Our research group studies how people in public places respond to everyday objects that move. For this we need a robotic trash barrel on wheels. It must look like an ordinary open litter barrel, drive up to people in a paved plaza and take their litter. A hidden operator steers it by gamepad over our wireless network, and watches through our own cordless camera, clamped to the rim.

We build and run the robots ourselves with a small workshop, and may alter bought goods. Between sessions we empty the barrel, charge the robot and look over its wiring, so the barrel must come off without tools. Passers-by will pull at it, and two of us will lift it, full, by the barrel. It works on dry days only, but drips from litter must not reach anything electrical. Anyone nearby must be able to cut the drive with a hand or a foot.

| Need | Target or limit |
|---|---|
| Number | 2 a year |
| Barrel volume | at least 110 L |
| Litter carried | 15 kg |
| Rim above ground | 750 to 950 mm |
| Width and length | at most 700 mm each |
| Circle swept when turning on the spot | at most 750 mm |
| Mass, empty | at most 18 kg |
| Speed | 1.2 m/s |
| Ground | 1:12 ramps, 13 mm sills |
| Kerb blow on one wheel | 450 N upward |
| Twist on the barrel by its hand-holds | 30 N m |
| Session between charges | 4 h |
| Drive stops after the radio link fails | within 1 s |

The designer's answer:

## What the plaza asks of the drive

At the limits, 18 kg of robot and 15 kg of litter weigh 324 N. A 1:12 ramp with 3% rolling drag takes 324 × (0.083 + 0.03) = 37 N, or 1.3 N m a wheel on 140 mm tyres. A tyre that meets a 13 mm sill has its load 41 mm behind the edge: 162 N × 0.041 m = 6.6 N m for a moment. Walking pace, 1.2 m/s, is 164 rpm.

Two load cases size the structure: the 450 N kerb blow, and the front castor jammed against a step. At 5 N m a wheel the tyres push with 2 × 5 / 0.07 = 143 N; I take 150 N. Peak torque could nearly double that, so the castor's socket is to be tested.

## Main choices

| Choice | Taken | Rejected, and why |
|---|---|---|
| Body | trade-pattern barrel on its round dolly | a purpose-built shell: looks like a robot, and needs its own tools for two a year |
| Drive | both hub motors and the frame of a second-hand hoverboard | gear motors: 6.6 N m is easy, but they need brackets and bearings for the 450 N, and take room inboard |
| Wheel axis | through the centre | 150 mm further back: the rim alone sweeps 2 × (283 + 150) = 866 mm |
| Electronics | in the dolly's ring, under the barrel's floor | a box in the barrel: takes litter volume and is in the way at emptying |
| Uneven ground | tyres 5 mm lower than the castors | sprung castors: more parts to make and set, though a ramp's foot may yet need them |

With the axis central, the handle corners set the swept circle: 2 × √(311² + 69²) = 637 mm.

## Five sockets, three castors

The dolly has five castor sockets, 72° apart. The two nearest the wheel axis would put castors where the drive frame must hang, so they take the frame's adapters instead. One castor leads and two follow.

With tyres and castors level, the castors could lift the tyres off the ground at a ramp's foot. The front castor, 171 mm ahead of the axis, rises 14 mm; the rear ones touch 178 mm behind it. That lifts the tyres 14.25 × 178 / 349 = 7.3 mm, or 215 × 178 / (12 × 393) = 8.1 mm if the front castor still points ahead after reversing. Setting them 5 mm proud leaves up to 3.1 mm, which the robot must cross on its momentum; if it stops there, it can't drive off. In return it rocks some 1.6° onto its front or rear castors. Tyres 10 mm proud would reach the ground, but the castors, 10 mm up with the robot upright, would not stay on it as they turn. Springs in the castors or the drive frame must let the tyres down by those 3.1 mm instead; their stiffness, and how to keep the barrel from swaying on them, have to be worked out.

## Hanging the hoverboard under the dolly

Each motor is rated at 5 N m, with 10 N m peak and 400 rpm free, so both torque and speed are in hand. The controller limits speed to 1.2 m/s.

The donor's own clamp holds each axle by its flat. At 10 N m the flat's edge pushes with 10 / 0.0046 = 2.2 kN; four M8 screws at 3.5 N m hold with 4 × 3.5 / (0.2 × 0.008) = 8.75 kN. The kerb blow bends the hollow axle at its clamp by 450 N × 33 mm, on about 320 mm³: 46 MPa, low for steel.

The frame's back lies 11 mm below the dolly. A printed adapter fills that gap on each side, with posts up to the deck, so that three M6 bolts clamp solid material. An M10 screw through the spare socket holds the adapter itself to the dolly. Tipping about the adapter's outer edge, the blow pulls the two inner bolts with 450 × 40.5 / 59 = 309 N together; at 1 N m each bolt is preloaded to about 830 N. The HDPE deck and PETG posts creep, so what preload lasts has to be tested.

## A barrel that twists off, but not for strangers

Four lugs on the dolly's ring hold four in the barrel's recess after a 45° turn. The ratchet teeth only click: the pawls bite 0.5 mm, and the lock's 1.3 mm of lift frees them. So a sprung 6 mm pin under the deck enters a notch in the barrel's inner foot ring. It bites 5.5 mm, or 4.2 mm when the robot is carried. At 175 mm radius, 30 N m put 171 N on the pin, which bears 400 N. Averaged over 4.2 mm of a foot ring about 2.8 mm thick that is 15 MPa, below HDPE's yield of about 25 MPa; the round pin first touches along a line, so the notch will bed in.

The barrel's floor is closed and roofs the electronics.

## Power, stop and leads

A 36 V, 4.4 Ah pack feeds the two-channel controller through a 15 A fuse and a relay. A power bank runs the computer separately. Two red buttons, 117 mm above ground, suit hand or foot. One is on the rear skirt; the other, for people in front, is on the front skirt, 30° round from the castor. Each has two contacts, wired in series with the other button's: one pair charges the controller's capacitors through 68 Ω; the other feeds the relay's coil. Striking either button opens the relay.

Going down a ramp at full speed returns 324 × (0.083 − 0.03) × 1.2 = 21 W. A 50 W resistor takes it, on an aluminium sheet screwed to the frame and clear of the acrylic.

Phase and Hall leads leave through the hollow axles, are tied to the pivot tube and rise through slots in the base plate. Plugs let a motor come off from below. The front stop button's four leads cross between the frame's back and the base plate, and pass 30 mm clear of the front castor. A tie under one plate nut keeps the two that come from the rear button out of the rear right castor.

## Materials and processes for two robots

| Piece | Material | Process, and what it asks |
|---|---|---|
| Barrel | HDPE | injection moulded in trade tooling; lock groove and catch notches routed |
| Dolly | HDPE | the same; openings under the lugs avoid slides; robot's holes drilled |
| Adapters | PETG | printed flat side down, posts upward |
| Catch block | aluminium 6061-T6 | milled from flat bar, tapped |
| Base plate | clear acrylic, 5 mm | laser cut, small holes drilled; wiring stays visible |
| Heat sink | aluminium 5052-H32, 3 mm | laser cut, drilled |
| Filter boards | FR4 | etched; 22 nF on each Hall signal, not drawn |

Two a year pay for no mould. Barrel and dolly make sense only from tools that already run for the waste trade, with our features cut afterwards. Motors, frame, castors, plunger, controller, computer, batteries and switchgear are bought.

## Building and servicing

1. Strip the donor, keep its frame whole, and try the motors on the bench.
2. Measure the donor's tyres, frame height and holes before printing adapters or drilling the deck, since donors differ.
3. Refit the motors and screw on the heat sink.
4. Build the electronics on the base plate.
5. Fit stop buttons, catch block, castors and adapters to the dolly.
6. Bolt up the plate, then the frame, with the front stop button's leads between them; wire up the resistors and the stop buttons; plug in the motors, then the battery.
7. Twist the barrel on, and screw in the plunger.

To charge, pull the knob down, turn the barrel back and lift it off; the battery plug stands on top.

## Check against the brief

| Target | Verdict |
|---|---|
| 2 a year | not shown: trade moulds that fit have to be found first |
| 110 L | met: body 95 + collar 32 − recess 4 = about 123 L |
| 15 kg litter | to be tested on the HDPE deck |
| Rim 750 to 950 mm | met: 833 mm |
| 700 × 700 mm | met: 622 over handles, 566 over rim |
| 750 mm circle | met: 637 mm |
| 18 kg | estimated 16.2 kg without leads, brakes, feet, lips, tray and springs; to be weighed with them |
| 1.2 m/s | met: 2.9 m/s free, limited by the controller |
| 1:12 ramp | torque met; a stop exactly at the foot can leave the tyres hanging, so missed there |
| 13 mm sill | 6.6 N m against 10 N m peak; from rest the tyres also need a grip of 41 / 57 = 0.72 on the edge; that and the front castor to be tested |
| 450 N kerb blow | axle and newly tightened bolts hold on paper; frame casting and dolly to be tested |
| 30 N m twist | holds on paper; notch to be tested |
| 4 h session | about 6 h from the drive's pack (158 Wh at 25 W) and 5 h from the power bank (37 Wh, some 85% after its converter, at 6 W) without brakes, which may draw 0.8 × 158 / 4 − 25 = 6.6 W together if 4 h are to remain once the pack has aged to 80%; to be tested |
| Link loss, 1 s | the controller stops 0.5 s after its commands end; the computer must end them within 0.5 s of losing the link, which isn't shown; to be tested |
| Lift-off without tools | met: the knob's 6 mm travel clears the pin's 5.5 mm bite, and 45° frees the lugs |
| Lifted full by the barrel | to be tested: about 162 N on each grip, and (18 − 5.7) × 9.81 = 121 N on the lock, with the barrel at about 5.7 kg |
| Drips kept from electrics | met inside the barrel, whose floor is closed; spills down the outside can reach the stop buttons and the hub motors, so missed there: each needs a drip lip above it. How the lips seal against the HDPE skirt, and fit between tyre and barrel, has to be worked out and tested |
| Drive cut by anyone nearby | met: with a button at the rear and one at the front, nobody is more than 105° round the skirt, or 0.42 m, from one; the wheels then run free |
| Ordinary look | trade-pattern body, but the wheels reach 290 mm out, past the 283 mm rim, and the red buttons show; to be tried on passers-by |
| Gamepad over wireless | the computer has the radio; its program and range are to be tested |
| Camera on the rim | the lip is 20 mm wide and 21 mm deep; the group has yet to say whether its clamp spans that |

Weak spots:

- There is no parking brake. Switched off, or with the resistor's 90 °C switch open, the robot can roll on a slope. Park it on the level. Each tyre needs a spring-applied brake shoe that closes whenever its motor loses power; its force, enough to hold on the ramp but not to pitch the robot over at full speed, and its current have to be worked out.
- Empty, it tips toward its front corner under about 159 N × 142 mm / 833 mm = 27 N at the rim, and some 1 N less once it has rocked forward, which carries its centre of mass, about 230 mm up, 6 mm toward the front. After reversing, the rear castors touch only 134 mm behind the axis, and 159 × 134 / 833 = 26 N tips it backward, less once rocked. Passers-by will pull at it, and that need is missed: the dolly needs anti-tip feet on arms; their reach, under the rim so that nobody trips on them and clear of sills and ramps, has to be worked out and pull-tested.
- The underside is open to splashes. Fuse, relay, resistors, motor plugs and Hall couplers need a tray beneath them; its drainage, and the brake resistor's cooling above it, have to be worked out.
- The melt runs about 1 m through the barrel's 4.1 mm wall, a long way for HDPE. The moulder must confirm the fill.

## It can still roll away or fall on someone

The parking brakes, anti-tip feet, drip lips, splash tray and the springs for a ramp's foot are not in the model that follows. All must be in before it meets the public.

design.py (build123d, millimetres) builds the pieces and their assembly, and ends with product, the parts list, where each made piece names the folder of its shop programs. Its other words: bodies: what moves as one, the first standing still; joins: how the copies of a body hold; joints: a tree, each at 0 in the pose drawn; holds_by: the pair that keeps a setting, or hand, or load; rolls: how it runs on the floor; cables: drawn only; order: each copy with the way it comes from, and how far; show: about six seconds of the product at work; along: threaded on before the wire is fixed; carries: the load of its use; yearly: how many are made in a year; spec: the ratings, loads, sizes and flows of such a product; drives: what moves each axis; tools: tool points with their payload. Part 1 of 3:

FILE: design.py
import math

from build123d import *


# ---- Stance: x along the wheel axis, the single castor leads toward -y
AXLE_Z = 70
CASTOR_H = 97  # from the tread to the socket's face
# The tyres stand proud of the castors, so that they keep the ground over sills and into ramps; the robot rocks some 1.6 degrees
# to its front or its rear castors, and is drawn upright between the two
TYRES_PROUD = 5
DOLLY_Z = CASTOR_H + TYRES_PROUD  # underside of skirt, ribs and sockets
WHEEL_X = 237  # inner face of each tyre
MOULD_DRAFT = 0.6  # degrees
SHUT_OFF = 3  # degrees, where a mould's core shuts on its cavity: behind the grips and under the lock's lugs

# ---- Barrel, 32 US gallons; heights from its foot
BARREL_H = 700
BARREL_WALL = 4.1  # base, body and collar, through which the melt runs from the gate to the rim
EDGE_WALL = 3.6  # lip, grips and foot ring
FLOOR_Z = 12
FOOT_R, BEAD_R, BEAD_Z = 219.5, 223, 6
BODY_R = (232.4, 252)  # at the floor, under the collar
BODY_CORNER = 18
COLLAR_Z = 546
COLLAR_R = (263.5, 267.5)  # at its step, at the rim
RIM_R, LIP_Z = 283, 679
HANDLE_X, HANDLE_HALF = 311, 69
GRIP_Z = (556, 588)
GRIP_INNER_X = 288.5  # far enough outside the rim for the shut-off
GUSSET_TOP_X, GUSSET_WALL = 276, 2.6
STACK_LUG_W, STACK_LUG_R, STACK_LUG_Z = 20, 277, 650
RECESS_R, RECESS_H, RECESS_CROWN = 137.5, 66, 12  # takes the dolly's ring, and arches 30 clear of the computer
MOUTH_R, GATE_LAND_R = 138.5, 8  # the recess at the floor; the flat in its crown
STAND_R, STAND_T = 175, 3  # inner foot ring

# ---- Twist lock between barrel and dolly, under the barrel
LOCK_LUGS, LOCK_TURN = 4, 45
LOCK_Z = 30  # the lugs meet at this height above the deck
LOCK_T, LOCK_RAMP = 4.3, (6, 2.5)
LOCK_PLAY = 1.3  # lets the barrel lift while its pawls click over the teeth
LOCK_HALF, LOCK_RIBS, LOCK_RIB_T, LOCK_RIB_PITCH = 18, 5, 3.2, 8.7  # a barrel lug is a comb of ribs in its recess; arcs in degrees
LOCK_GROOVE = 8  # takes the dolly's lugs; it would need lifters in the mould, and is routed through the ribs
LOCK_R = (126.8, 136)  # the lugs overlap between these radii
WINDOW_R, WINDOW_HALF = 136.2, 20  # just under a lug; the window widens from there down to the deck
RATCHET_R, RATCHET_H, PAWL_BITE = (131, 148), 1.5, 0.5  # only a click as the barrel turns home; the catch takes the torque
RATCHET_TEETH, RATCHET_STEP = 12, 3.2  # in each sector; degrees

# ---- Catch: an index plunger under the deck springs into a square notch of the barrel's inner foot ring. It bites 5.5, and 4.2
# when the robot hangs by its handles; 30 N m of twist put 170 N on the pin, which bears 400
CATCH_ANGLE, NOTCH_W, NOTCH_H = 148, 7, 7
CATCH_BLOCK, CATCH_BLOCK_X, CATCH_CORNER = (36, 44, 16), -7, 4  # x outward from the pin
CATCH_SCREWS = ((-16, -14), (-16, 14))
PLUNGER_D, PLUNGER_PITCH, PLUNGER_THREAD, PLUNGER_PIN, PLUNGER_TRAVEL = 12, 1.5, 20, 6, 6
PLUNGER_HEX, PLUNGER_KNOB = (14, 7), (25, 24)

# ---- Dolly; heights from its underside
DOLLY_R, DECK_H, DOLLY_WALL, SKIRT_WALL, SKIRT_DRAFT = 229, 31, 4.5, 3.2, 1.5
RING_R, RING_H, WELL_R = 126, 81, 116
LEDGE_R, LEDGE_H, LEDGE_HALF = 128, 11, 21  # between the windows; its arc in degrees
INNER_RIB_R, RIB_T = 143, 3.4
SOCKET_CIRCLE_R = 193
CASTOR_ANGLES, ADAPTER_ANGLES = (270, 54, 126), (342, 198)
POCKET_R, POCKET_WALL = 27, 3
POCKET_FLARE_R, POCKET_FLARE_DEPTH = 32, 3  # the pocket's mouth runs into the deck's edge
SOCKET_D, SOCKET_H, SOCKET_BORE, STEM_D = 19, 25, 10.9, 11
SOCKET_MOUTH_D = 13  # countersink that closes the stem's grip ring
PLATE_SCREW_R, PLATE_SCREW_ANGLES = 134.5, (66, 156, 246, 336)  # between teeth and windows
DECK_Z = DOLLY_Z + DECK_H

# ---- Castors; heights from the socket's face
CASTOR_D, CASTOR_W, CASTOR_HUB_D = 76, 22, 56
CASTOR_TRAIL, CASTOR_HEADING = 22, 280
CROWN_D, CROWN_Z = 48, (-19, -9)
FORK_HALF, FORK_T, CASTOR_PIN_D = 15, 2, 8
FORK_BEAD, FORK_BEAD_AT = (13, 4, 0.8), (19, 29)  # pressed into each leg; x, height above the axle
STEM_L, GRIP_WIRE_D, GRIP_RING_D = 30, 1.6, 12.4  # the ring springs open above the socket
CASTOR_AXLE_Z = CASTOR_D / 2 - CASTOR_H

# ---- Hub motor of a second-hand 36 V hoverboard, bought whole; lengths outward from the tyre's inner face
TYRE_D, TYRE_W, TYRE_SHOULDER = 140, 35, 8
GROOVES, GROOVE_W, GROOVE_DEPTH = (12, 23), 2.4, 1
SEAT_D, FLANGE_D, FLANGE_T = 116, 120, 3
CONE_D, FACE_D, FACE_Z = 112, 91, 53
SECTORS, SECTOR_R, SECTOR_HALF, SECTOR_DEPTH, SECTOR_CORNER = 5, (11, 41.5), 19.5, 3, 2
BADGE_D, BADGE_DEPTH = 15, 1
FACE_BREAK = 0.3  # on the edges of sectors and badge
COVER_SCREWS, COVER_SCREW_R, COVER_TAP_DEPTH = 6, 55, 10
COVER_BOSS_D, COVER_BOSS_Z, COVER_CONE_D, COVER_CONE_Z, COVER_HOLE_D = 42, -13.5, 102, -6, 30
BEARING_FACE_Z, SHELL_FLOOR = -12, 40  # in the cover's hole; inside the shell
STATOR_R, STACK_Z, AIR_GAP = 46, (10.5, 34.5), 0.5
AXLE_END, AXLE_D, AXLE_FLAT, AXLE_BORE, AXLE_COLLAR_D = -52, 16, 6.5, 8, 21
AXLE_FLAT_END, AXLE_BORE_END, AXLE_MOUTH = -15.5, 0, 0.5
JOURNAL_D, AXLE_TIP, END_FLOAT = (17, 12), 48, 0.2  # in the cover and in the shell
SLEEVE_T, SLEEVE_OUT = 0.25, 2
PRESS, PIN_PRESS, SLIP = 0.04, 0.02, 0.05  # on diameter

# ---- The same hoverboard's frame, with its pivot and axle clamps; x from the robot's centre, z from the wheel axis; behind the skirt
FRAME_X, FRAME_HALF, FRAME_TOP, FRAME_WEB = (1, 222), 48, 21, 4.5
NECK_HALF, TRAY_X, TRAY_CORNER, TRAY_STEP_X = 32, 54, 10, 193
FRAME_RIM, FRAME_RIM_Z = 5, 2
FRAME_RIB_Y, FRAME_RIB_T, FRAME_RIB_Z, FRAME_RIB_END = 31, 5, 9, 124
KNUCKLE_R, KNUCKLE_X = 21, 56
PIVOT_FLANGE_R, PIVOT_FLANGE_X = 28, 15
TUBE_LUG_X, CLIP_WINDOW_W, CLIP_WINDOW_HALF = (115, 130), 12, 23
SEAT_X, SEAT_HALF, SEAT_Z = 187, 25, -6
CAST_DRAFT, CAST_STOCK, CAST_FILLET = 2, 2, 2
FRAME_BOLTS, FRAME_PAD_D, FRAME_PAD_Z = ((155, 30), (155, -30), (202, 34), (202, -34)), 17, 14  # the holes for the donor's shells, drilled out by hand
CLAMP_X, CLAMP_PITCH, CLAMP_SIZE, CLAMP_CORNER = 204.5, (18, 32), (34, 48, 8), 4
TUBE_D, TUBE_BORE, TUBE_L, TUBE_CHAMFER = 30, 24, 274, 1
THRUST_D, THRUST_T = 36, 2  # DIN 7603 copper rings
CLIP_T, CLIP_GROOVE_D, CLIP_GROOVE_W = 1.5, 28.6, 1.6  # DIN 471 30 x 1.5
CLIP_GROOVE_X = TUBE_LUG_X[1] + THRUST_T + 0.2  # with play for both halves and three washers
STOP_PIN_D, STOP_PIN_L, STOP_PIN_R, STOP_PIN_DEPTH, STOP_HOLE_DEPTH = 5, 16, 22, 9, 9.6
STOP_SLOT_W, STOP_SLOT_DEPTH, PIVOT_SWING = 6, 6, 10
SPOT_FACE_D = 12
SINK_SCREWS = ((82, 21.5), (106, 21.5))  # M3, which held the donor's boards and now hold the heat sink
CLEAR = {2.5: 2.9, 3: 3.4, 4: 4.5, 6: 6.6, 8: 9, 10: 11, 12: 12.2, 16: 16.2}  # clearance holes by screw size

# ---- Adapters between frame and dolly
ADAPTER_X, ADAPTER_HALF, ADAPTER_LOBE_R = (143, 214), 44, 28
ADAPTER_T = DOLLY_Z - AXLE_Z - FRAME_TOP
ADAPTER_POST_D = 13
ADAPTER_BOLTS = FRAME_BOLTS[:3]  # the castor socket stands over the fourth hole
ADAPTER_CORNER, LOBE_HOLES, LOBE_HOLE_R, LOBE_HOLE_D = 8, (210, 270, 330), 20, 5

# ---- Electronics in the well
BOARD_T = 1.6
PLATE_R, PLATE_T, PLATE_HOLE, PLATE_EAR_R = 126, 5, 3, 11
BATTERY, BATTERY_AT = (135, 90, 60), (0, -51.5)
BANK, BANK_AT = (22, 92, 60), (88, -4)
STRAP_W, STRAP_T, STRAP_SLOT, BATTERY_STRAP_X, CASE_ROUND = 20, 1.5, 5, -30, 6
DRIVE, DRIVE_AT, DRIVE_HOLES, DRIVE_POST = (140, 50), (0, 49), (132, 42), 22
CAPACITORS, CAPACITOR_PITCH, CAPACITOR = 8, 15.5, (10, 16)
TERMINAL_PITCH, TERMINAL_DEPTH, TERMINAL_H, TERMINAL_ENTRY_Z, PHASE_TERMINAL_X = 7.62, 10, 14, 5, 36
COMPUTER, COMPUTER_HOLES, COMPUTER_EDGE = (85, 56), (58, 49), 3.5  # Raspberry Pi 4 outline and hole pattern
COMPUTER_AT, COMPUTER_POST = (44.5, DRIVE_AT[1]), 55  # its ports stay 8 under the lip of the dolly's ring
USB_PORT_Y, USB_MOUTH_Z, NETWORK_PORT_Y, POWER_PORT_X = (-19, -1), (4, 12), 17.8, -21.3
USB_A, USB_C, USB_MICRO = (12, 4.5, 9), (8.3, 2.5, 6), (6.9, 1.9, 5)  # USB-IF plug noses: width, height, length
USB_A_GRIP, USB_C_GRIP, USB_MICRO_GRIP = (15, 7.5, 18), (11, 6, 16), (10, 6, 8)
BANK_PORT_Y, BANK_INLET_Y, BANK_BUTTON_Y, DRIVE_PORT_X = 30, -22, -37, 8
HEADER_PITCH, HEADER_H, HEADER_BAR, HEADER_PIN, HEADER_HOLE = 2.54, 8.5, 2.5, 0.64, 1
FILTER, FILTER_X, FILTER_ROWS = (17, 28), (-32, -12), (11, -1)  # rows: pin header, Hall socket
FILTER_SCREW_Y, FILTER_POST = -10, 35  # the socket lies between header and post, and the post is met one way round only
ENCODER_ROW_Y = -21
XH_PITCH, XH_SOCKET, XH_NOSE, XH_GRIP = 2.5, (14.9, 5.8, 7), (13.2, 4.1, 5), (14.8, 5, 3)  # JST B5B-XH-A
EAR_T = 2.5
XT60_AT, XT60_BODY, XT60_EARS = (-88, 14), (16, 9, 16), 25  # on two posts, mouth up, where a hand reaches it
XT60_POLE, XT60_NOSE, XT60_GRIP = 3.6, (13.5, 6, 7), (15.6, 8.2, 16)  # XT60 plug
MR60_BODY, MR60_EARS, MR60_POLE, MR60_NOSE, MR60_GRIP = (22, 9, 10), 30, 6, (18, 6, 7), (20, 8, 12)  # MR60 motor plug
FUSE_AT, FUSE_BODY, FUSE_EARS = (-78, 59), (30, 14, 16), 40
RELAY_AT, RELAY_BODY, RELAY_EARS = (0, 107), (32, 27, 20), 42
RELAY_TABS, RELAY_TAB = {"battery": (-10, -6), "bus": (-10, 6), "coil plus": (10, -6), "coil minus": (10, 6)}, (0.8, 6.3, 8)
SINK_X, SINK_Y, SINK_T, SINK_CORNER = (72, 142), (14, 101), 3, 4  # lies on the frame, which takes the resistors' heat
RESISTOR_AT, RESISTOR_BODY, RESISTOR_EARS = (107, 66), (50, 22, 15), 60
PRECHARGE_AT, PRECHARGE_BODY, PRECHARGE_EARS = (107, 91), (28, 14, 14), 38
LEAD_SLOT_Y, LEAD_SLOT = 87, (18, 8)
POWER_HOLE_AT, POWER_HOLE_D = (-74, 84), 14
TIE_X, TIE_W, TIE_T, TIE_POCKET, HALL_LEAD_D = 92, 3.6, 1.1, 10.4, 2.8
# A tie with a screw eye, under the rear plate nut, keeps the leads between the two stop buttons out of the castor
STOP_LEAD_D, LEAD_TIE_BEARING = 1.6, 225
LEAD_TIE_BUNDLE, LEAD_TIE_W, LEAD_TIE_T = 2 * STOP_LEAD_D, 3.6, 1.2
LEAD_TIE_HEAD_L, LEAD_TIE_HEAD_W, LEAD_TIE_HEAD_H, LEAD_TIE_HOLE, LEAD_TIE_EYE_T = 6.4, 8.8, 4.6, 4.4, 1.8
COUPLER, COUPLER_AT = (20, 12, 7), ((-24, 0, 36), (30, 30, 44))  # in each Hall lead
# Stop buttons in the rear and the front skirt, for a hand or a foot; their contacts lie 1.5 under the deck, which keeps them from turning
STOP_Z, STOP_D, STOP_THREAD, STOP_COLLAR, STOP_NUT_H = 15, 16, 9.5, (20, 5), 4
STOP_HEAD, STOP_RISE, STOP_TRAVEL, STOP_STEM_D = (40, 14), 27, 4, 13
STOP_DEEP, STOP_TAB, STOP_TAB_PITCH = 24, (2.8, 0.5, 4), (9, 13)
FRONT_STOP_TURN = 210  # from the rear button round to the front one, whose leads so pass clear of the front castor
PLATE_Z = DOLLY_Z - PLATE_T
DRIVE_Z, COMPUTER_Z = DOLLY_Z + DRIVE_POST, DOLLY_Z + COMPUTER_POST
FILTER_Z, SINK_Z = DOLLY_Z + FILTER_POST, AXLE_Z + FRAME_TOP

LOW = (Align.CENTER, Align.CENTER, Align.MIN)
HIGH = (Align.CENTER, Align.CENTER, Align.MAX)


def lean(height, degrees=MOULD_DRAFT):
    """How far a drafted wall moves sideways over a height."""
    return height * math.tan(math.radians(degrees))


def polar(radius, degrees):
    return radius * math.cos(math.radians(degrees)), radius * math.sin(math.radians(degrees))


def profile(*corners, on=Plane.XZ):
    """A face through corners (u, v) or (u, v, fillet radius)."""
    with BuildSketch() as sketch:
        Polygon(*[c[:2] for c in corners], align=None)
        for c in corners:
            if len(c) > 2:
                fillet(sketch.vertices().sort_by_distance((*c[:2], 0))[0], c[2])
    return on * sketch.sketch.face()


def radial(degrees):
    """The upright plane through the z axis at that bearing."""
    return Plane.XZ.rotated((0, 0, degrees))


def drafted_box(x0, x1, half, z0, z1, degrees):
    """A box of that plan at z0, which narrows toward z1 (widens, for a negative angle)."""
    shrink = lean(abs(z1 - z0), degrees)
    with BuildPart() as box:
        extrude(profile((x0, z0), (x1, z0), (x1 - shrink, z1), (x0 + shrink, z1)), 2 * half + 10, both=True)
        extrude(profile((-half, z0), (half, z0), (half - shrink, z1), (shrink - half, z1), on=Plane.YZ), abs(x0) + abs(x1) + 10, both=True, mode=Mode.INTERSECT)
    return box.part


# ---------------------------------------------------------------- barrel


def gusset_x(z):
    """The sloping edge of a handle's gusset."""
    return HANDLE_X + (GUSSET_TOP_X - HANDLE_X) * (z - GRIP_Z[1]) / (LIP_Z - GRIP_Z[1])


def grip_hollows():
    """The channel in the grip and the room above it, both open upward."""
    half = HANDLE_HALF - lean(BARREL_H - COLLAR_Z) - GUSSET_WALL
    channel = drafted_box(GRIP_INNER_X + EDGE_WALL, HANDLE_X - EDGE_WALL - 0.6, half - 1, GRIP_Z[0] + EDGE_WALL, GRIP_Z[1] + 1, -MOULD_DRAFT)
    low, high, inner, outer = GRIP_Z[1], LIP_Z + 5, GRIP_INNER_X - 0.5, HANDLE_X + 5
    with BuildPart() as above:
        add(drafted_box(0, outer + 1, half, low, high, -MOULD_DRAFT))
        extrude(profile((inner, low), (outer, low), (outer, high), (inner - lean(high - low, SHUT_OFF), high)), HANDLE_HALF, both=True, mode=Mode.INTERSECT)
    return channel, above.part


def barrel_handle():
    root, top = BODY_R[1] - 2, BARREL_H - 2
    with BuildPart() as handle:
        side = profile((root, COLLAR_Z + 0.5), (COLLAR_R[0], COLLAR_Z + 0.5), (HANDLE_X - 0.5, GRIP_Z[0], 4), (HANDLE_X, GRIP_Z[1]),
                       (gusset_x(LIP_Z + 8), LIP_Z + 8), (gusset_x(LIP_Z + 8), top), (root, top))
        extrude(side, HANDLE_HALF + 1, both=True)
        add(drafted_box(0, 2 * HANDLE_X, HANDLE_HALF, BARREL_H, COLLAR_Z, MOULD_DRAFT), mode=Mode.INTERSECT)
        hand_half = HANDLE_HALF - lean(BARREL_H - COLLAR_Z) - GUSSET_WALL
        add(drafted_box(0, GRIP_INNER_X + 0.5, hand_half, COLLAR_Z, BARREL_H, MOULD_DRAFT), mode=Mode.SUBTRACT)  # room for the hand
        add(drafted_box(GRIP_INNER_X - 5, HANDLE_X + 5, hand_half, COLLAR_Z, GRIP_Z[0], MOULD_DRAFT), mode=Mode.SUBTRACT)
        add(grip_hollows(), mode=Mode.SUBTRACT)
    return handle.part


def barrel_stack_lug():
    """Stops nested barrels from jamming: a hollow lug with a rib beside it."""
    root, top, half = COLLAR_R[0] - 2, BARREL_H - 2, STACK_LUG_W / 2
    with BuildPart() as lug:
        add(drafted_box(root, STACK_LUG_R, half, STACK_LUG_Z, top, -MOULD_DRAFT))
        add(drafted_box(root - 5, STACK_LUG_R - 2.4, half - 2.4, STACK_LUG_Z, top + 1, MOULD_DRAFT), mode=Mode.SUBTRACT)
        with Locations((0, -half - 6)):
            add(drafted_box(root, STACK_LUG_R, 1.2, STACK_LUG_Z, top, -MOULD_DRAFT))
    return lug.part


def barrel_lock_rib():
    """Hangs from the recess's crown; its sloping foot centres the barrel on the dolly's ring."""
    nose, back, top = LOCK_R[0], MOUTH_R + 1, RECESS_H + 2
    with BuildPart() as rib:
        add(drafted_box(nose, back + 1, LOCK_RIB_T / 2, top, FLOOR_Z, MOULD_DRAFT))
        extrude(profile((nose, FLOOR_Z), (back + 1, FLOOR_Z), (nose, FLOOR_Z + back + 1 - nose)), LOCK_RIB_T, both=True, mode=Mode.SUBTRACT)
    return rib.part


def barrel_moulding():
    w = BARREL_WALL
    with BuildPart() as barrel:
        with PolarLocations(0, 2):
            add(barrel_handle())
        with PolarLocations(0, 2, start_angle=92):
            add(barrel_stack_lug())
        revolve(profile((0, COLLAR_Z - 1), (COLLAR_R[0] - w / 2, COLLAR_Z - 1), (COLLAR_R[1] - w / 2, BARREL_H), (0, BARREL_H)), Axis.Z, mode=Mode.SUBTRACT)
        wall = profile(
            (0, RECESS_H + RECESS_CROWN), (GATE_LAND_R, RECESS_H + RECESS_CROWN), (RECESS_R, RECESS_H, 2), (MOUTH_R, FLOOR_Z),
            (BODY_R[0], FLOOR_Z, BODY_CORNER), (BODY_R[1], COLLAR_Z - 1, 1), (COLLAR_R[0], COLLAR_Z, 2), (COLLAR_R[1], BARREL_H - w),
            (RIM_R - EDGE_WALL - 0.4, BARREL_H - w), (RIM_R - EDGE_WALL + 0.2, LIP_Z), (RIM_R, LIP_Z), (RIM_R - 0.4, BARREL_H, 3), (COLLAR_R[1] - w, BARREL_H, 3),
            (COLLAR_R[0] - w, COLLAR_Z + w, 1), (BODY_R[1] - w, COLLAR_Z + w - 1, 3), (BODY_R[0] - w, FLOOR_Z + w, BODY_CORNER - w),
            (MOUTH_R + w, FLOOR_Z + w, 1.5), (RECESS_R + w, RECESS_H + w, 5), (GATE_LAND_R, RECESS_H + RECESS_CROWN + w), (0, RECESS_H + RECESS_CROWN + w))
        revolve(wall, Axis.Z)
        foot_top = FLOOR_Z + w - 0.4
        revolve(profile((FOOT_R - EDGE_WALL + 0.2, foot_top), (FOOT_R - EDGE_WALL + 0.4, 0), (FOOT_R, 0), (FOOT_R + 0.1, BEAD_Z), (BEAD_R - 0.2, BEAD_Z, 2.5), (BEAD_R, foot_top)), Axis.Z)
        root, tip = STAND_T / 2, STAND_T / 2 - lean(FLOOR_Z)
        revolve(profile((STAND_R - tip, 0), (STAND_R + tip, 0), (STAND_R + root, FLOOR_Z + 1), (STAND_R - root, FLOOR_Z + 1)), Axis.Z)
        with Locations(*[Rot(0, 0, k * 360 / LOCK_LUGS + (n - (LOCK_RIBS - 1) / 2) * LOCK_RIB_PITCH) for k in range(LOCK_LUGS) for n in range(LOCK_RIBS)]):
            add(barrel_lock_rib())
        fin = profile((-6, FLOOR_Z + 1), (-1.5, RATCHET_H + 0.6), (0, RATCHET_H - PAWL_BITE), (1.5, RATCHET_H + 0.6), (6, FLOOR_Z + 1), on=Plane.YZ)
        pawl = extrude(fin, 1.2, both=True, mode=Mode.PRIVATE)
        with PolarLocations(MOUTH_R + w / 2, LOCK_LUGS, start_angle=LOCK_TURN):  # pawls, which click over the teeth
            add(pawl)
    return barrel.part


def notch_angles():
    """One notch for each way that the barrel can be set on the dolly."""
    return [CATCH_ANGLE + k * 360 / LOCK_LUGS for k in range(LOCK_LUGS)]


def make_barrel():
    with BuildPart() as barrel:
        add(barrel_moulding())
        with Locations((0, 0, LOCK_Z)):
            Cylinder(RECESS_R, LOCK_GROOVE, align=LOW, mode=Mode.SUBTRACT)
        with Locations(*[Rot(0, 0, a) * Pos(STAND_R, 0) for a in notch_angles()]):
            Box(2 * STAND_T, NOTCH_W, NOTCH_H, align=LOW, mode=Mode.SUBTRACT)
    return barrel.part


# ---------------------------------------------------------------- dolly


def socket_at(degrees):
    return polar(SOCKET_CIRCLE_R, degrees)


def plate_screws():
    return [polar(PLATE_SCREW_R, a) for a in PLATE_SCREW_ANGLES]


def deck_bolts():
    return [(side * x, y) for side in (1, -1) for x, y in ADAPTER_BOLTS]


def catch_screws():
    return [tuple((Rot(0, 0, CATCH_ANGLE) * Pos(STAND_R + x, y)).position)[:2] for x, y in CATCH_SCREWS]


def deck_holes():
    """Centre and diameter of each hole that is drilled through the deck."""
    return [(at, CLEAR[6]) for at in deck_bolts() + catch_screws()] + [(at, CLEAR[4]) for at in plate_screws()] + [(polar(STAND_R, CATCH_ANGLE), CLEAR[PLUNGER_D])]


def stop_seat():
    """Where the stop button sits on the skirt; z points outward."""
    return Pos(0, DOLLY_R - lean(STOP_Z, SKIRT_DRAFT), STOP_Z) * Rot(SKIRT_DRAFT - 90, 0, 0)


def ring_rib(radius):
    top, tip = DECK_H - DOLLY_WALL + 1, RIB_T / 2 - lean(DECK_H)
    return profile((radius - tip, 0), (radius + tip, 0), (radius + RIB_T / 2, top), (radius - RIB_T / 2, top))


def window_edge(z):
    """Radius and height of a point on the leaning outside of a window, and of the stop at its end."""
    return WINDOW_R + lean(DECK_H + LOCK_Z + LOCK_PLAY - z, SHUT_OFF), z


def lock_windows():
    """The openings in the deck under the lock's lugs, from the dolly's underside up to each lug."""
    high, inner, (run, rise) = DECK_H + LOCK_Z + LOCK_PLAY, RING_R - 1.2, LOCK_RAMP
    tip, spare = high + rise, 3
    with BuildPart() as window:  # the lug's tip lies on +x
        section = profile((inner, 0), window_edge(0), window_edge(tip), (inner + lean(tip), tip), on=radial(-spare))
        revolve(section, Axis.Z, spare + WINDOW_HALF + LOCK_HALF + 0.1)
        side = profile((-lean(tip, SHUT_OFF), 0), (RING_R, 0), (RING_R, high), (run, high), (0, tip), on=Plane.YZ)  # leaning end, lead-in under the lug
        extrude(side, DOLLY_R, both=True, mode=Mode.INTERSECT)
    with BuildPart() as windows, PolarLocations(0, LOCK_LUGS, start_angle=-WINDOW_HALF):
        add(window.part)
    return windows.part


def castor_pocket():
    """The room in a castor pocket, round its socket and between its four ribs; it is open below."""
    with BuildPart() as pocket:
        revolve(profile((0, 0), (POCKET_R - 1, 0), (POCKET_R, DECK_H - POCKET_FLARE_DEPTH, 3), (POCKET_FLARE_R, DECK_H), (POCKET_FLARE_R, DECK_H + 1), (0, DECK_H + 1)), Axis.Z)
        Cone(SOCKET_D / 2 + lean(SOCKET_H), SOCKET_D / 2, SOCKET_H, align=LOW, mode=Mode.SUBTRACT)
        with PolarLocations(0, 2, angular_range=180):
            add(drafted_box(-2 * POCKET_R, 2 * POCKET_R, RIB_T / 2, 0, SOCKET_H - 0.5, MOULD_DRAFT), mode=Mode.SUBTRACT)
    return pocket.part


def dolly_moulding():
    w, under = DOLLY_WALL, DECK_H - DOLLY_WALL
    ring_top, lug_z, sector = RING_R - lean(RING_H - DECK_H), DECK_H + LOCK_Z + LOCK_PLAY + LOCK_T, 360 / LOCK_LUGS
    sockets = CASTOR_ANGLES + ADAPTER_ANGLES
    with BuildPart() as dolly:
        revolve(ring_rib(SOCKET_CIRCLE_R), Axis.Z)
        revolve(ring_rib(INNER_RIB_R), Axis.Z)
        with Locations(*[Rot(0, 0, a) for a in (*sockets, 18, 77, 103, 162, 234, 306)]):  # radial ribs
            add(drafted_box(INNER_RIB_R, SOCKET_CIRCLE_R, RIB_T / 2, under + 1, 0, MOULD_DRAFT))
        with Locations(*[socket_at(a) for a in sockets]):
            Cone(POCKET_R + POCKET_WALL - 1, POCKET_R + POCKET_WALL, under + 1, align=LOW)
        shell = profile(
            (DOLLY_R - SKIRT_WALL, 0), (DOLLY_R, 0), (DOLLY_R - lean(DECK_H, SKIRT_DRAFT), DECK_H, 6), (RING_R, DECK_H), (ring_top, RING_H, 4), (WELL_R, RING_H, 2),
            (WELL_R + 0.1, RING_H - w), (ring_top - w, RING_H - w, 1), (ring_top - w + lean(RING_H), 0), (RING_R - 0.8, 0), (RING_R - 0.4, under),
            (DOLLY_R - SKIRT_WALL - lean(under, SKIRT_DRAFT), under))
        revolve(shell, Axis.Z)
        for k in range(LOCK_LUGS):
            start, stop, ledge = k * sector - WINDOW_HALF, k * sector + LOCK_HALF + 0.1, (k + 0.5) * sector - LEDGE_HALF
            inside = RING_R - 2
            lug = (inside, DECK_H + LOCK_Z - 2), (LOCK_R[1], DECK_H + LOCK_Z - 2), (LOCK_R[1] - 0.1, lug_z), (inside, lug_z)
            revolve(profile(*lug, on=radial(start)), Axis.Z, stop - start)
            end = (inside, DECK_H - 1), window_edge(DECK_H - 1), window_edge(lug_z), (inside, lug_z)
            revolve(profile(*end, on=radial(stop)), Axis.Z, 1.5)  # stop for the barrel's lug
            step = (inside, DECK_H - 1), (LEDGE_R, DECK_H - 1), (LEDGE_R - 0.4, DECK_H + LEDGE_H), (inside, DECK_H + LEDGE_H)
            revolve(profile(*step, on=radial(ledge)), Axis.Z, 2 * LEDGE_HALF)
        add(lock_windows(), mode=Mode.SUBTRACT)
        tooth = profile((-2, DECK_H), (0, DECK_H + RATCHET_H), (2, DECK_H), on=Plane.YZ.offset(RATCHET_R[0]))
        bearings = [k * sector + LOCK_TURN + (n - (RATCHET_TEETH - 1) / 2) * RATCHET_STEP for k in range(LOCK_LUGS) for n in range(RATCHET_TEETH)]
        ratchet_tooth = extrude(tooth, RATCHET_R[1] - RATCHET_R[0], (1, 0, 0), mode=Mode.PRIVATE)
        with Locations(*[Rot(0, 0, a) for a in bearings]):
            add(ratchet_tooth)
        with Locations(*[Pos(*socket_at(a)) * Rot(0, 0, a) for a in sockets]):
            add(castor_pocket(), mode=Mode.SUBTRACT)
    return dolly.part


def make_dolly():
    with BuildPart() as dolly:
        add(dolly_moulding())
        with Locations(*[socket_at(a) for a in CASTOR_ANGLES + ADAPTER_ANGLES]):  # sockets for 7/16-inch castor stems
            Cylinder(SOCKET_BORE / 2, DECK_H, align=LOW, mode=Mode.SUBTRACT)
            Cone(SOCKET_MOUTH_D / 2, 0, SOCKET_MOUTH_D / 2, align=LOW, mode=Mode.SUBTRACT)
        for at, diameter in deck_holes():
            with Locations((*at, DECK_H)):
                Hole(diameter / 2, DOLLY_WALL)
        with Locations(stop_seat(), Rot(0, 0, FRONT_STOP_TURN) * stop_seat()):
            Hole(CLEAR[STOP_D] / 2, 2 * SKIRT_WALL)
    return dolly.part


# ---------------------------------------------------------------- catch: z up, x outward; the plunger's hexagon seats at z = 0


def make_catch_block():
    length, width, thick = CATCH_BLOCK
    with BuildPart() as block:
        with BuildSketch():
            with Locations((CATCH_BLOCK_X, 0)):
                RectangleRounded(length, width, CATCH_CORNER)
            Circle(PLUNGER_D / 2, mode=Mode.SUBTRACT)  # M12 x 1.5
            with Locations(*CATCH_SCREWS):  # M6
                Circle(3, mode=Mode.SUBTRACT)
        extrude(amount=thick)
    return block.part


def make_plunger_body():
    with BuildPart() as body:
        Cylinder(PLUNGER_D / 2, PLUNGER_THREAD, align=LOW)
        chamfer(body.edges().group_by(Axis.Z)[-1], 0.6 * PLUNGER_PITCH)
        with BuildSketch():
            RegularPolygon(PLUNGER_HEX[0] / 2, 6, major_radius=False)
        extrude(amount=-PLUNGER_HEX[1])
        Hole(PLUNGER_PIN / 2 + 0.03)
    return body.part


def make_plunger_pin():
    pin, tip, neck, (across, high) = PLUNGER_PIN / 2, PLUNGER_THREAD + PLUNGER_TRAVEL, -PLUNGER_HEX[1] - 0.3, PLUNGER_KNOB
    with BuildPart() as plunger:
        revolve(profile((0, tip), (pin - 0.5, tip), (pin, tip - 0.5), (pin, neck), (0.31 * across, neck), (0.31 * across, neck - 0.3 * high, 6),
                        (across / 2, neck - 0.55 * high, 2), (across / 2, neck - high, 7), (0, neck - high)), Axis.Z)
    return plunger.part


# ---------------------------------------------------------------- castor (bought): the wheel trails toward +x


def make_castor_stem():
    top, r, neck, head = CROWN_Z[1], STEM_D / 2, STEM_D / 2 - GRIP_WIRE_D - 0.1, SOCKET_H + GRIP_WIRE_D
    with BuildPart() as stem:
        revolve(profile((0, STEM_L), (r, STEM_L, 2.5), (r, head), (neck, head), (neck, SOCKET_H), (r, SOCKET_H), (r, 0), (11, 0), (11, -3), (20, -4, 3), (20, top + 0.2),
                        (6, top + 0.2), (6, top - FORK_T - 0.2), (16, top - FORK_T - 0.2), (16, top - FORK_T - 4, 2), (0, top - FORK_T - 5)), Axis.Z)
    return stem.part


def make_castor_grip_ring():
    with BuildPart() as ring:
        with BuildSketch(Plane.XZ), Locations(((GRIP_RING_D - GRIP_WIRE_D) / 2, SOCKET_H + GRIP_WIRE_D / 2)):
            Circle(GRIP_WIRE_D / 2)
        revolve(axis=Axis.Z, revolution_arc=300)
    return ring.part


def make_castor_fork():
    r, front, (low, top) = CROWN_D / 2, CASTOR_TRAIL + 6, CROWN_Z
    with BuildPart() as legs:
        with BuildSketch(Plane.XY.offset(top)):
            for inset, mode in ((0, Mode.ADD), (FORK_T, Mode.SUBTRACT)):
                x, y = polar(r - inset, 100)
                with BuildLine() as plan:
                    Polyline((x, y), (14, FORK_HALF - inset), (2 * front, FORK_HALF - inset), (2 * front, inset - FORK_HALF), (14, inset - FORK_HALF), (x, -y))
                    ThreePointArc((x, -y), (inset - r, 0), (x, y))
                make_face(plan.edges(), mode=mode)
        extrude(amount=-CASTOR_D)
        side = profile((-r - 1, low + 1), (-r - 1, low - 5), (CASTOR_TRAIL + 8, CASTOR_AXLE_Z - 17, 7.5), (front - 2, top), (r / 2, top), (r / 2, low + 1))
        extrude(side, r + 1, both=True, mode=Mode.INTERSECT)
    with BuildPart() as fork:
        revolve(profile((6.1, top), (r + 0.2, top, 3), (r + 0.2, low), (17, low), (17, top - FORK_T), (6.1, top - FORK_T)), Axis.Z)  # crown, with the races
        add(legs.part)
        length, width, depth = FORK_BEAD
        with BuildSketch(Plane.XZ.offset(FORK_HALF), Plane.XZ.offset(-FORK_HALF)), Locations((FORK_BEAD_AT[0], CASTOR_AXLE_Z + FORK_BEAD_AT[1])):
            SlotOverall(length, width, rotation=90)
        extrude(amount=depth, both=True, mode=Mode.SUBTRACT)
        half = CASTOR_PIN_D / 2
        pin = profile((0, -FORK_HALF - 2.5), (5.5, -FORK_HALF - 2.5, 2), (5.5, 1 - FORK_HALF), (half, 1 - FORK_HALF), (half, FORK_HALF - 1), (5.5, FORK_HALF - 1),
                      (5.5, FORK_HALF + 2.5, 2), (0, FORK_HALF + 2.5), on=Plane(origin=(CASTOR_TRAIL, 0, CASTOR_AXLE_Z)))
        revolve(pin, Axis((CASTOR_TRAIL, 0, CASTOR_AXLE_Z), (0, 1, 0)))  # riveted axle
    return fork.part


def make_castor_hub():
    bore, r, boss, rim = CASTOR_PIN_D / 2 + 0.1, CASTOR_HUB_D / 2, FORK_HALF - FORK_T - 0.2, CASTOR_W / 2 - 0.5
    half = (bore, boss), (9, boss), (10, 4), (r - 4, 4), (r - 3, rim), (r, rim)
    with BuildPart() as hub:
        revolve(profile(*half, *[(u, -v) for u, v in reversed(half)]), Axis.Z)
    return hub.part


def make_castor_tread():
    inner, outer, half = CASTOR_HUB_D / 2, CASTOR_D / 2, CASTOR_W / 2
    with BuildPart() as tread:
        revolve(profile((inner, -half), (outer, -half, 6), (outer, half, 6), (inner, half)), Axis.Z)
    return tread.part


# ---------------------------------------------------------------- hub motor (bought): z outward, the axle's flat toward +x


def make_tyre():
    seat, flange, tread = SEAT_D / 2, FLANGE_D / 2, TYRE_D / 2
    grooves = [c for z in GROOVES for c in ((tread, z - GROOVE_W / 2), (tread - GROOVE_DEPTH, z - 0.5), (tread - GROOVE_DEPTH, z + 0.5), (tread, z + GROOVE_W / 2))]
    with BuildPart() as tyre:
        revolve(profile((seat, FLANGE_T), (flange, FLANGE_T), (flange, 0), (tread, 0, TYRE_SHOULDER), *grooves, (tread, TYRE_W, TYRE_SHOULDER),
                        (flange, TYRE_W), (flange, TYRE_W - FLANGE_T), (seat, TYRE_W - FLANGE_T)), Axis.Z)
    return tyre.part


def sector_angles():
    return [90 + k * 360 / SECTORS for k in range(SECTORS)]


def sector_face(rounded=True):
    """The sunk field that lies along +x of the wheel's face."""
    inner, outer = SECTOR_R
    nose, left, right = lean(inner, SECTOR_HALF), polar(outer, SECTOR_HALF), polar(outer, -SECTOR_HALF)
    with BuildSketch() as sector:
        with BuildLine():
            Polyline(left, (inner, nose), (inner, -nose), right)
            ThreePointArc(right, (outer, 0), left)
        make_face()
        if rounded:
            fillet(sector.vertices(), SECTOR_CORNER)
    return sector.sketch


def cover_screws():
    return [polar(COVER_SCREW_R, k * 360 / COVER_SCREWS) for k in range(COVER_SCREWS)]


def make_rotor_shell():
    seat, flange, room, bore, floor = SEAT_D / 2, FLANGE_D / 2, STATOR_R + AIR_GAP, (JOURNAL_D[1] + SLIP) / 2, AXLE_TIP + 0.5
    with BuildPart() as shell:
        revolve(profile((room, FLANGE_T), (seat, FLANGE_T), (seat, TYRE_W - FLANGE_T), (flange, TYRE_W - FLANGE_T), (flange, TYRE_W), (CONE_D / 2, TYRE_W),
                        (FACE_D / 2, FACE_Z), (0, FACE_Z), (0, floor), (bore, floor), (bore, SHELL_FLOOR), (room, SHELL_FLOOR)), Axis.Z)
        with BuildSketch(Plane.XY.offset(FACE_Z)), Locations(*[Rot(0, 0, a) for a in sector_angles()]):
            add(sector_face())
        extrude(amount=-SECTOR_DEPTH, mode=Mode.SUBTRACT)
        with Locations((0, 0, FACE_Z)):
            Hole(BADGE_D / 2, BADGE_DEPTH)
        chamfer([edge for wire in shell.faces().sort_by(Axis.Z)[-1].inner_wires() for edge in wire.edges()], FACE_BREAK)
        with Locations(*[(x, y, FLANGE_T) for x, y in cover_screws()]):  # M3
            Cylinder(1.5, COVER_TAP_DEPTH, align=LOW, mode=Mode.SUBTRACT)
    return shell.part


def make_motor_cover():
    flange, boss, hole, bore = FLANGE_D / 2, COVER_BOSS_D / 2, COVER_HOLE_D / 2, (JOURNAL_D[0] + SLIP) / 2
    with BuildPart() as cover:
        revolve(profile((boss - 0.5, COVER_BOSS_Z), (boss, COVER_BOSS_Z + 0.5), (boss, COVER_CONE_Z), (COVER_CONE_D / 2, 0), (flange, 0), (flange, FLANGE_T),
                        (bore, FLANGE_T), (bore, BEARING_FACE_Z), (hole, BEARING_FACE_Z), (hole, COVER_BOSS_Z)), Axis.Z)
        with Locations(*[(x, y, FLANGE_T) for x, y in cover_screws()]):
            Hole(CLEAR[3] / 2)
    return cover.part


def make_axle():
    end, bore, collar, (inner, outer) = (AXLE_D - SLIP) / 2, AXLE_BORE / 2, AXLE_COLLAR_D / 2, (size / 2 for size in JOURNAL_D)
    shoulder, low, high = FRAME_X[1] - WHEEL_X, FLANGE_T + END_FLOAT, SHELL_FLOOR - END_FLOAT
    with BuildPart() as axle:
        revolve(profile((bore, AXLE_END + AXLE_MOUTH), (bore + AXLE_MOUTH, AXLE_END), (end - 0.5, AXLE_END), (end, AXLE_END + 0.5), (end, shoulder),
                        (inner - 0.2, shoulder), (inner, shoulder + 0.5), (inner, low), (collar, low), (collar, high), (outer, high), (outer, AXLE_TIP),
                        (0, AXLE_TIP), (0, AXLE_BORE_END), (bore, AXLE_BORE_END)), Axis.Z)
        with Locations((0, 0, STACK_Z[0])):
            Cylinder(STATOR_R, STACK_Z[1] - STACK_Z[0], align=LOW)
        with Locations((AXLE_FLAT, 0, AXLE_END)):
            Box(AXLE_D, AXLE_D, AXLE_FLAT_END - AXLE_END, align=(Align.MIN, Align.CENTER, Align.MIN), mode=Mode.SUBTRACT)
    return axle.part


def make_lead_sleeve():
    """Lines the axle's bore, and stands out of its clamped end."""
    outer, start = AXLE_BORE / 2, AXLE_END - SLEEVE_OUT
    with BuildPart() as sleeve:
        with Locations((0, 0, start)):
            Cylinder(outer, AXLE_BORE_END - start, align=LOW)
            Hole(outer - SLEEVE_T)
    return sleeve.part


# ---------------------------------------------------------------- hoverboard frame (bought)


def hanging_boss(radius, x0, x1):
    """A round-bottomed boss about the x axis, drafted from the casting's back."""
    top, (y, z) = FRAME_TOP + CAST_STOCK, polar(radius, -CAST_DRAFT)
    wide = y + lean(top - z, CAST_DRAFT)
    with BuildPart() as boss:
        with BuildSketch(Plane.YZ.offset(x0 - 5)):
            with BuildLine():
                Polyline((y, z), (wide, top), (-wide, top), (-y, z))
                ThreePointArc((-y, z), (0, -radius), (y, z))
            make_face()
        extrude(amount=x1 - x0 + 10)
        spread = lean(top + radius, CAST_DRAFT)
        add(drafted_box(x0 - spread, x1 + spread, 2 * radius, top, -radius - 1, CAST_DRAFT), mode=Mode.INTERSECT)
    return boss.part

def frame_casting():
    """A frame half as cast, with stock on its back, its ends and its seats."""
    top, under, pad_z = FRAME_TOP + CAST_STOCK, FRAME_TOP - FRAME_WEB, FRAME_PAD_Z - 1.5
    x0, x1 = FRAME_X[0] - CAST_STOCK, FRAME_X[1] + CAST_STOCK + 1
    inside = FRAME_HALF - FRAME_RIM - 0.5
    with BuildPart() as frame:
        extrude(profile((TRAY_X, -FRAME_HALF, TRAY_CORNER), (x1, -FRAME_HALF), (x1, FRAME_HALF), (TRAY_X, FRAME_HALF, TRAY_CORNER), on=Plane.XY.offset(top)),
                FRAME_RIM_Z - top, taper=CAST_DRAFT)
        a, b = TRAY_X + FRAME_RIM + 0.5, FRAME_X[1] - FRAME_RIM
        extrude(profile((a, -inside, 5), (b, -inside, 5), (b, inside, 5), (a, inside, 5), on=Plane.XY.offset(FRAME_RIM_Z)), under - FRAME_RIM_Z, taper=CAST_DRAFT, mode=Mode.SUBTRACT)
        add(drafted_box(TRAY_STEP_X, b + 2, inside + 2, top, pad_z, CAST_DRAFT))
        with Locations(*[(x, y, under) for x, y in FRAME_BOLTS if x < TRAY_STEP_X]):
            Cone(FRAME_PAD_D / 2 - 1, FRAME_PAD_D / 2, under - pad_z, align=HIGH)
        add(drafted_box(x0 + 1, TRAY_X + 2, NECK_HALF, top, under, CAST_DRAFT))
        add(hanging_boss(PIVOT_FLANGE_R, x0, PIVOT_FLANGE_X))
        add(hanging_boss(KNUCKLE_R, PIVOT_FLANGE_X - 5, KNUCKLE_X))
        add(hanging_boss(KNUCKLE_R, TUBE_LUG_X[0], TUBE_LUG_X[1] + CAST_STOCK))
        add(drafted_box(SEAT_X - 1, x1 + 0.5, SEAT_HALF + 1, top, SEAT_Z - CAST_STOCK, CAST_DRAFT))
        with Locations((0, FRAME_RIB_Y), (0, -FRAME_RIB_Y)):
            add(drafted_box(TRAY_X + 4, FRAME_RIB_END, FRAME_RIB_T / 2, top, FRAME_RIB_Z, CAST_DRAFT))
        floors = frame.faces().filter_by(Plane.XY).filter_by_position(Axis.Z, under - 0.1, under + 0.1)
        fillet([e for e in floors.edges() if e.center().X > TRAY_X + 1 or (e.center().X > FRAME_X[0] and abs(e.center().Y) < NECK_HALF - 2)], CAST_FILLET)
    return frame.part


def clamp_screws():
    return [(CLAMP_X + i * CLAMP_PITCH[0] / 2, j * CLAMP_PITCH[1] / 2) for i, j in ((-1, -1), (1, -1), (1, 1), (-1, 1))]


def stop_slot():
    """Takes the other half's stop pin."""
    return SlotArc(Edge.make_three_point_arc(*[polar(STOP_PIN_R, 180 + k * PIVOT_SWING) for k in (-1, 0, 1)]), STOP_SLOT_W, mode=Mode.PRIVATE)


def make_frame_half():
    inner_face = Plane.YZ.offset(FRAME_X[0])
    with BuildPart() as frame:
        add(frame_casting())
        with Locations((FRAME_X[0], 0, FRAME_TOP)):  # machined back and ends
            Box(FRAME_X[1] - FRAME_X[0], 4 * FRAME_HALF, 4 * FRAME_TOP, align=(Align.MIN, Align.CENTER, Align.MAX), mode=Mode.INTERSECT)
        with Locations((CLAMP_X, 0, SEAT_Z)):
            Box(2 * CLAMP_SIZE[0], 2 * FRAME_HALF, 2 * CAST_STOCK, align=HIGH, mode=Mode.SUBTRACT)
        with BuildSketch(Plane.YZ.offset(SEAT_X - 4)), Locations((0, -AXLE_D / 2)):  # the axle's seat
            SlotOverall(2 * AXLE_D, AXLE_D, rotation=90)
        extrude(amount=2 * CLAMP_SIZE[0], mode=Mode.SUBTRACT)
        with BuildSketch(), Locations((TUBE_LUG_X[1] + CLIP_WINDOW_W / 2, 0)):  # room for washer and circlip
            SlotCenterToCenter(2 * CLIP_WINDOW_HALF, CLIP_WINDOW_W, rotation=90)
        extrude(amount=2 * FRAME_TOP, both=True, mode=Mode.SUBTRACT)
        with Locations(inner_face):
            Cylinder(TUBE_D / 2, TUBE_LUG_X[1], align=LOW, mode=Mode.SUBTRACT)
            Cone(TUBE_D / 2 + 0.5, TUBE_D / 2, 0.5, align=LOW, mode=Mode.SUBTRACT)
            with Locations((STOP_PIN_R, 0)):
                Cylinder((STOP_PIN_D - PIN_PRESS) / 2, STOP_PIN_DEPTH, align=LOW, mode=Mode.SUBTRACT)
                Cylinder(STOP_PIN_D / 2 - 0.1, STOP_HOLE_DEPTH, align=LOW, mode=Mode.SUBTRACT)
        with BuildSketch(inner_face):
            add(stop_slot())
        extrude(amount=STOP_SLOT_DEPTH, mode=Mode.SUBTRACT)
        with Locations(*[(x, y, FRAME_TOP) for x, y in clamp_screws()]):  # M8
            Hole(4)
        with Locations(*[(x, y, FRAME_TOP) for x, y in SINK_SCREWS]):  # M3
            Hole(1.5)
        with Locations(*[(x, y, FRAME_PAD_Z) for x, y in FRAME_BOLTS]):
            Hole(CLEAR[6] / 2)
            Cylinder(SPOT_FACE_D / 2, 4, align=HIGH, mode=Mode.SUBTRACT)
    return frame.part


def make_axle_clamp():
    length, width, thick = CLAMP_SIZE
    with BuildPart() as clamp:
        with BuildSketch():
            RectangleRounded(length, width, CLAMP_CORNER)
            with GridLocations(*CLAMP_PITCH, 2, 2):
                Circle(CLEAR[8] / 2, mode=Mode.SUBTRACT)
        extrude(amount=-thick)
    return clamp.part


def make_pivot_tube():
    outer, floor, bore, end = (TUBE_D - SLIP) / 2, CLIP_GROOVE_D / 2, TUBE_BORE / 2, TUBE_L / 2
    groove = CLIP_GROOVE_X
    half = (outer, groove), (floor, groove), (floor, groove + CLIP_GROOVE_W), (outer, groove + CLIP_GROOVE_W), (outer, end - TUBE_CHAMFER), (outer - TUBE_CHAMFER, end), (bore, end)
    with BuildPart() as tube:
        revolve(profile(*half, *[(r, -z) for r, z in reversed(half)]), Axis.Z)
    return tube.part


def make_circlip():
    inner, width, lug, gap = CLIP_GROOVE_D / 2, 3.5, 5, 4.2
    with BuildPart() as clip:
        with BuildSketch():
            with Locations((0, 0.2 * width)):
                Circle(inner + 0.8 * width)
            with Locations((0, -inner)):
                Rectangle(gap + 8, 2 * lug)
            Circle(inner + lug, mode=Mode.INTERSECT)
            Circle(inner, mode=Mode.SUBTRACT)
            Rectangle(gap, 2 * inner, align=(Align.CENTER, Align.MAX), mode=Mode.SUBTRACT)
            with Locations((0, -inner - 2.3)), GridLocations(gap + 4, 0, 2, 1):
                Circle(1, mode=Mode.SUBTRACT)
        extrude(amount=CLIP_T)
    return clip.part


def make_adapter(side):
    """side: 1 for the right adapter, -1 for its mirror image."""
    lobe = socket_at(ADAPTER_ANGLES[0])
    with BuildPart() as adapter:
        with BuildSketch():
            with Locations((sum(ADAPTER_X) / 2, 0)):
                RectangleRounded(ADAPTER_X[1] - ADAPTER_X[0], 2 * ADAPTER_HALF, ADAPTER_CORNER)
            with Locations(lobe):
                Circle(ADAPTER_LOBE_R)
                Circle(CLEAR[10] / 2, mode=Mode.SUBTRACT)
                with Locations(*[polar(LOBE_HOLE_R, a) for a in LOBE_HOLES]):  # drain the pocket
                    Circle(LOBE_HOLE_D / 2, mode=Mode.SUBTRACT)
        extrude(amount=ADAPTER_T)
        with Locations(*ADAPTER_BOLTS):  # posts up to the deck
            Cylinder(ADAPTER_POST_D / 2, ADAPTER_T + DECK_H - DOLLY_WALL, align=LOW)
            Hole(CLEAR[6] / 2)
        if side < 0:
            mirror(about=Plane.YZ, mode=Mode.REPLACE)
    return adapter.part


def make_right_adapter():
    return make_adapter(1)


def make_left_adapter():
    return make_adapter(-1)


def make_cable_tie():
    """Closed round the pivot tube and a motor's four leads under it; the tube runs along z."""
    r = (TUBE_D - SLIP) / 2
    with BuildPart() as tie:
        with BuildSketch():
            for radius, mode in ((r + TIE_T, Mode.ADD), (r, Mode.SUBTRACT)):
                Circle(radius, mode=mode)
                half, low = TIE_POCKET / 2 + (radius - r) / 2, -radius - HALL_LEAD_D
                Polygon((0, 0), polar(radius, -142), (-half, low), (half, low), polar(radius, -38), align=None, mode=mode)
            with Locations((r + 2.5, 0)):
                Rectangle(4, 6)
        extrude(amount=TIE_W / 2, both=True)
    return tie.part


def make_lead_tie():
    """The leads run along y through the origin; the screw eye seats toward -x."""
    r = LEAD_TIE_BUNDLE / 2
    with BuildPart() as tie:
        with Locations((-r - LEAD_TIE_T / 2, 0, -r - LEAD_TIE_HEAD_H / 2)):
            Box(LEAD_TIE_HEAD_L, LEAD_TIE_HEAD_W, LEAD_TIE_HEAD_H)
            fillet(tie.edges().filter_by(Axis.Z), LEAD_TIE_HEAD_L / 5)
            fillet(tie.faces().sort_by(Axis.Z)[0].edges(), LEAD_TIE_T / 3)
            Box(LEAD_TIE_T * 2, LEAD_TIE_W + 0.6, LEAD_TIE_HEAD_H, mode=Mode.SUBTRACT)  # the slot for the tail
            Box(LEAD_TIE_T, LEAD_TIE_W, LEAD_TIE_HEAD_H)  # the tail, cut flush
        with BuildSketch(Plane.XZ):  # the strap leaves the head sideways and comes back down into it
            Circle(r + LEAD_TIE_T)
            with Locations((-(r + LEAD_TIE_T) / 2, -(r + LEAD_TIE_T) / 2)):
                Rectangle(r + LEAD_TIE_T, r + LEAD_TIE_T)
            Circle(r, mode=Mode.SUBTRACT)
            with Locations((-r / 2, -r / 2)):
                Rectangle(r, r, mode=Mode.SUBTRACT)
        extrude(amount=LEAD_TIE_W / 2, both=True)
        if LEAD_TIE_HOLE:  # the screw eye below the head, its back flush with the head's side, so that the tail runs along the wall
            with BuildSketch(Plane((-r - LEAD_TIE_T / 2 - LEAD_TIE_HEAD_L / 2, 0, -r - LEAD_TIE_HEAD_H - LEAD_TIE_HOLE), (0, 1, 0), (1, 0, 0))):
                Circle(LEAD_TIE_HOLE)
                with Locations((0, LEAD_TIE_HOLE / 2 + 0.5)):
                    Rectangle(1.4 * LEAD_TIE_HOLE, LEAD_TIE_HOLE + 1)
                Circle(LEAD_TIE_HOLE / 2, mode=Mode.SUBTRACT)
            extrude(amount=LEAD_TIE_EYE_T)
    return tie.part


# ---------------------------------------------------------------- electronics


def pattern(centre, pitch):
    return [(centre[0] + i * pitch[0] / 2, centre[1] + j * pitch[1] / 2) for i, j in ((-1, -1), (1, -1), (1, 1), (-1, 1))]


def ears(centre, pitch):
    return [(centre[0] + i * pitch / 2, centre[1]) for i in (-1, 1)]


def filter_posts():
    return [(DRIVE_AT[0] + x, DRIVE_AT[1] + ENCODER_ROW_Y - FILTER_ROWS[0] + FILTER_SCREW_Y) for x in FILTER_X]


def posts():
    """Where the standoffs of controller, computer, power socket and filter boards stand."""
    return pattern(DRIVE_AT, DRIVE_HOLES) + pattern(COMPUTER_AT, COMPUTER_HOLES[::-1]) + ears(XT60_AT, XT60_EARS) + filter_posts()


def plate_ears():
    """The screws of fuse holder, relay and motor sockets, which hang under the base plate."""
    return ears(FUSE_AT, FUSE_EARS) + ears(RELAY_AT, RELAY_EARS) + [at for side in (-1, 1) for at in ears((side * PHASE_TERMINAL_X, LEAD_SLOT_Y), MR60_EARS)]


def sink_ears():
    return ears(RESISTOR_AT, RESISTOR_EARS) + ears(PRECHARGE_AT, PRECHARGE_EARS)


def plate_holes():
    """Centre and diameter of each round hole in the base plate."""
    return [(at, PLATE_HOLE) for at in posts() + plate_ears()] + [(at, CLEAR[4]) for at in plate_screws()] + [(POWER_HOLE_AT, POWER_HOLE_D)]


def plate_slots():
    """Centre, length, width and bearing of each slot in the base plate."""
    width, length = STRAP_SLOT, STRAP_W + STRAP_SLOT + 1
    slots = [((k * PHASE_TERMINAL_X, LEAD_SLOT_Y), *LEAD_SLOT, 0) for k in (-1, 0, 1)]
    slots += [((BATTERY_STRAP_X, BATTERY_AT[1] + side * (BATTERY[1] + width) / 2), length, width, 0) for side in (-1, 1)]
    return slots + [((BANK_AT[0] + side * (BANK[0] + width) / 2, BANK_AT[1]), length, width, 90) for side in (-1, 1)]


def plate_outline():
    """A disc as wide as the dolly's ring, with an ear for each screw."""
    with BuildSketch() as outline:
        Circle(PLATE_R)
        with Locations(*[Rot(0, 0, a) * Pos(PLATE_SCREW_R - PLATE_EAR_R) for a in PLATE_SCREW_ANGLES]):
            SlotCenterToCenter(2 * PLATE_EAR_R, 2 * PLATE_EAR_R)
        fillet([v for v in outline.vertices() if abs(Vector(v).length - PLATE_R) < 0.01 and abs(v.Y) > 1], PLATE_T)
    return outline.sketch


def make_base_plate():
    with BuildPart() as plate:
        with BuildSketch():
            add(plate_outline())
            for at, diameter in plate_holes():
                with Locations(at):
                    Circle(diameter / 2, mode=Mode.SUBTRACT)
            for at, length, width, bearing in plate_slots():
                with Locations(at):
                    SlotOverall(length, width, rotation=bearing, mode=Mode.SUBTRACT)
        extrude(amount=PLATE_T)
    return plate.part


def sink_outline():
    return Pos(sum(SINK_X) / 2, sum(SINK_Y) / 2) * RectangleRounded(SINK_X[1] - SINK_X[0], SINK_Y[1] - SINK_Y[0], SINK_CORNER, mode=Mode.PRIVATE)


def sink_holes():
    """Centre and diameter of each hole in the heat sink."""
    return [(at, CLEAR[3]) for at in SINK_SCREWS] + [(at, PLATE_HOLE) for at in sink_ears()]


def make_heat_sink():
    outline = sink_outline()
    with BuildPart() as sink:
        with BuildSketch():
            add(outline)
            for at, diameter in sink_holes():
                with Locations(at):
                    Circle(diameter / 2, mode=Mode.SUBTRACT)
        extrude(amount=SINK_T)
    return sink.part


def make_battery():
    with BuildPart() as battery:
        Box(*BATTERY, align=LOW)
        fillet(battery.edges(), CASE_ROUND)
    return battery.part


def make_power_bank():
    with BuildPart() as bank:
        Box(*BANK, align=LOW)
        fillet(bank.edges().filter_by(Axis.Y), CASE_ROUND)
        with Locations((0, BANK_PORT_Y, BANK[2])):
            Box(USB_A[1], USB_A[0], USB_A[2], align=HIGH, mode=Mode.SUBTRACT)
        with Locations((0, BANK_INLET_Y, BANK[2])):  # USB-C charge inlet
            Box(USB_C[1], USB_C[0], USB_C[2], align=HIGH, mode=Mode.SUBTRACT)
        with Locations((0, BANK_BUTTON_Y, BANK[2])):  # switches the logic rail
            Cylinder(3.5, 0.8, align=LOW)
    return bank.part
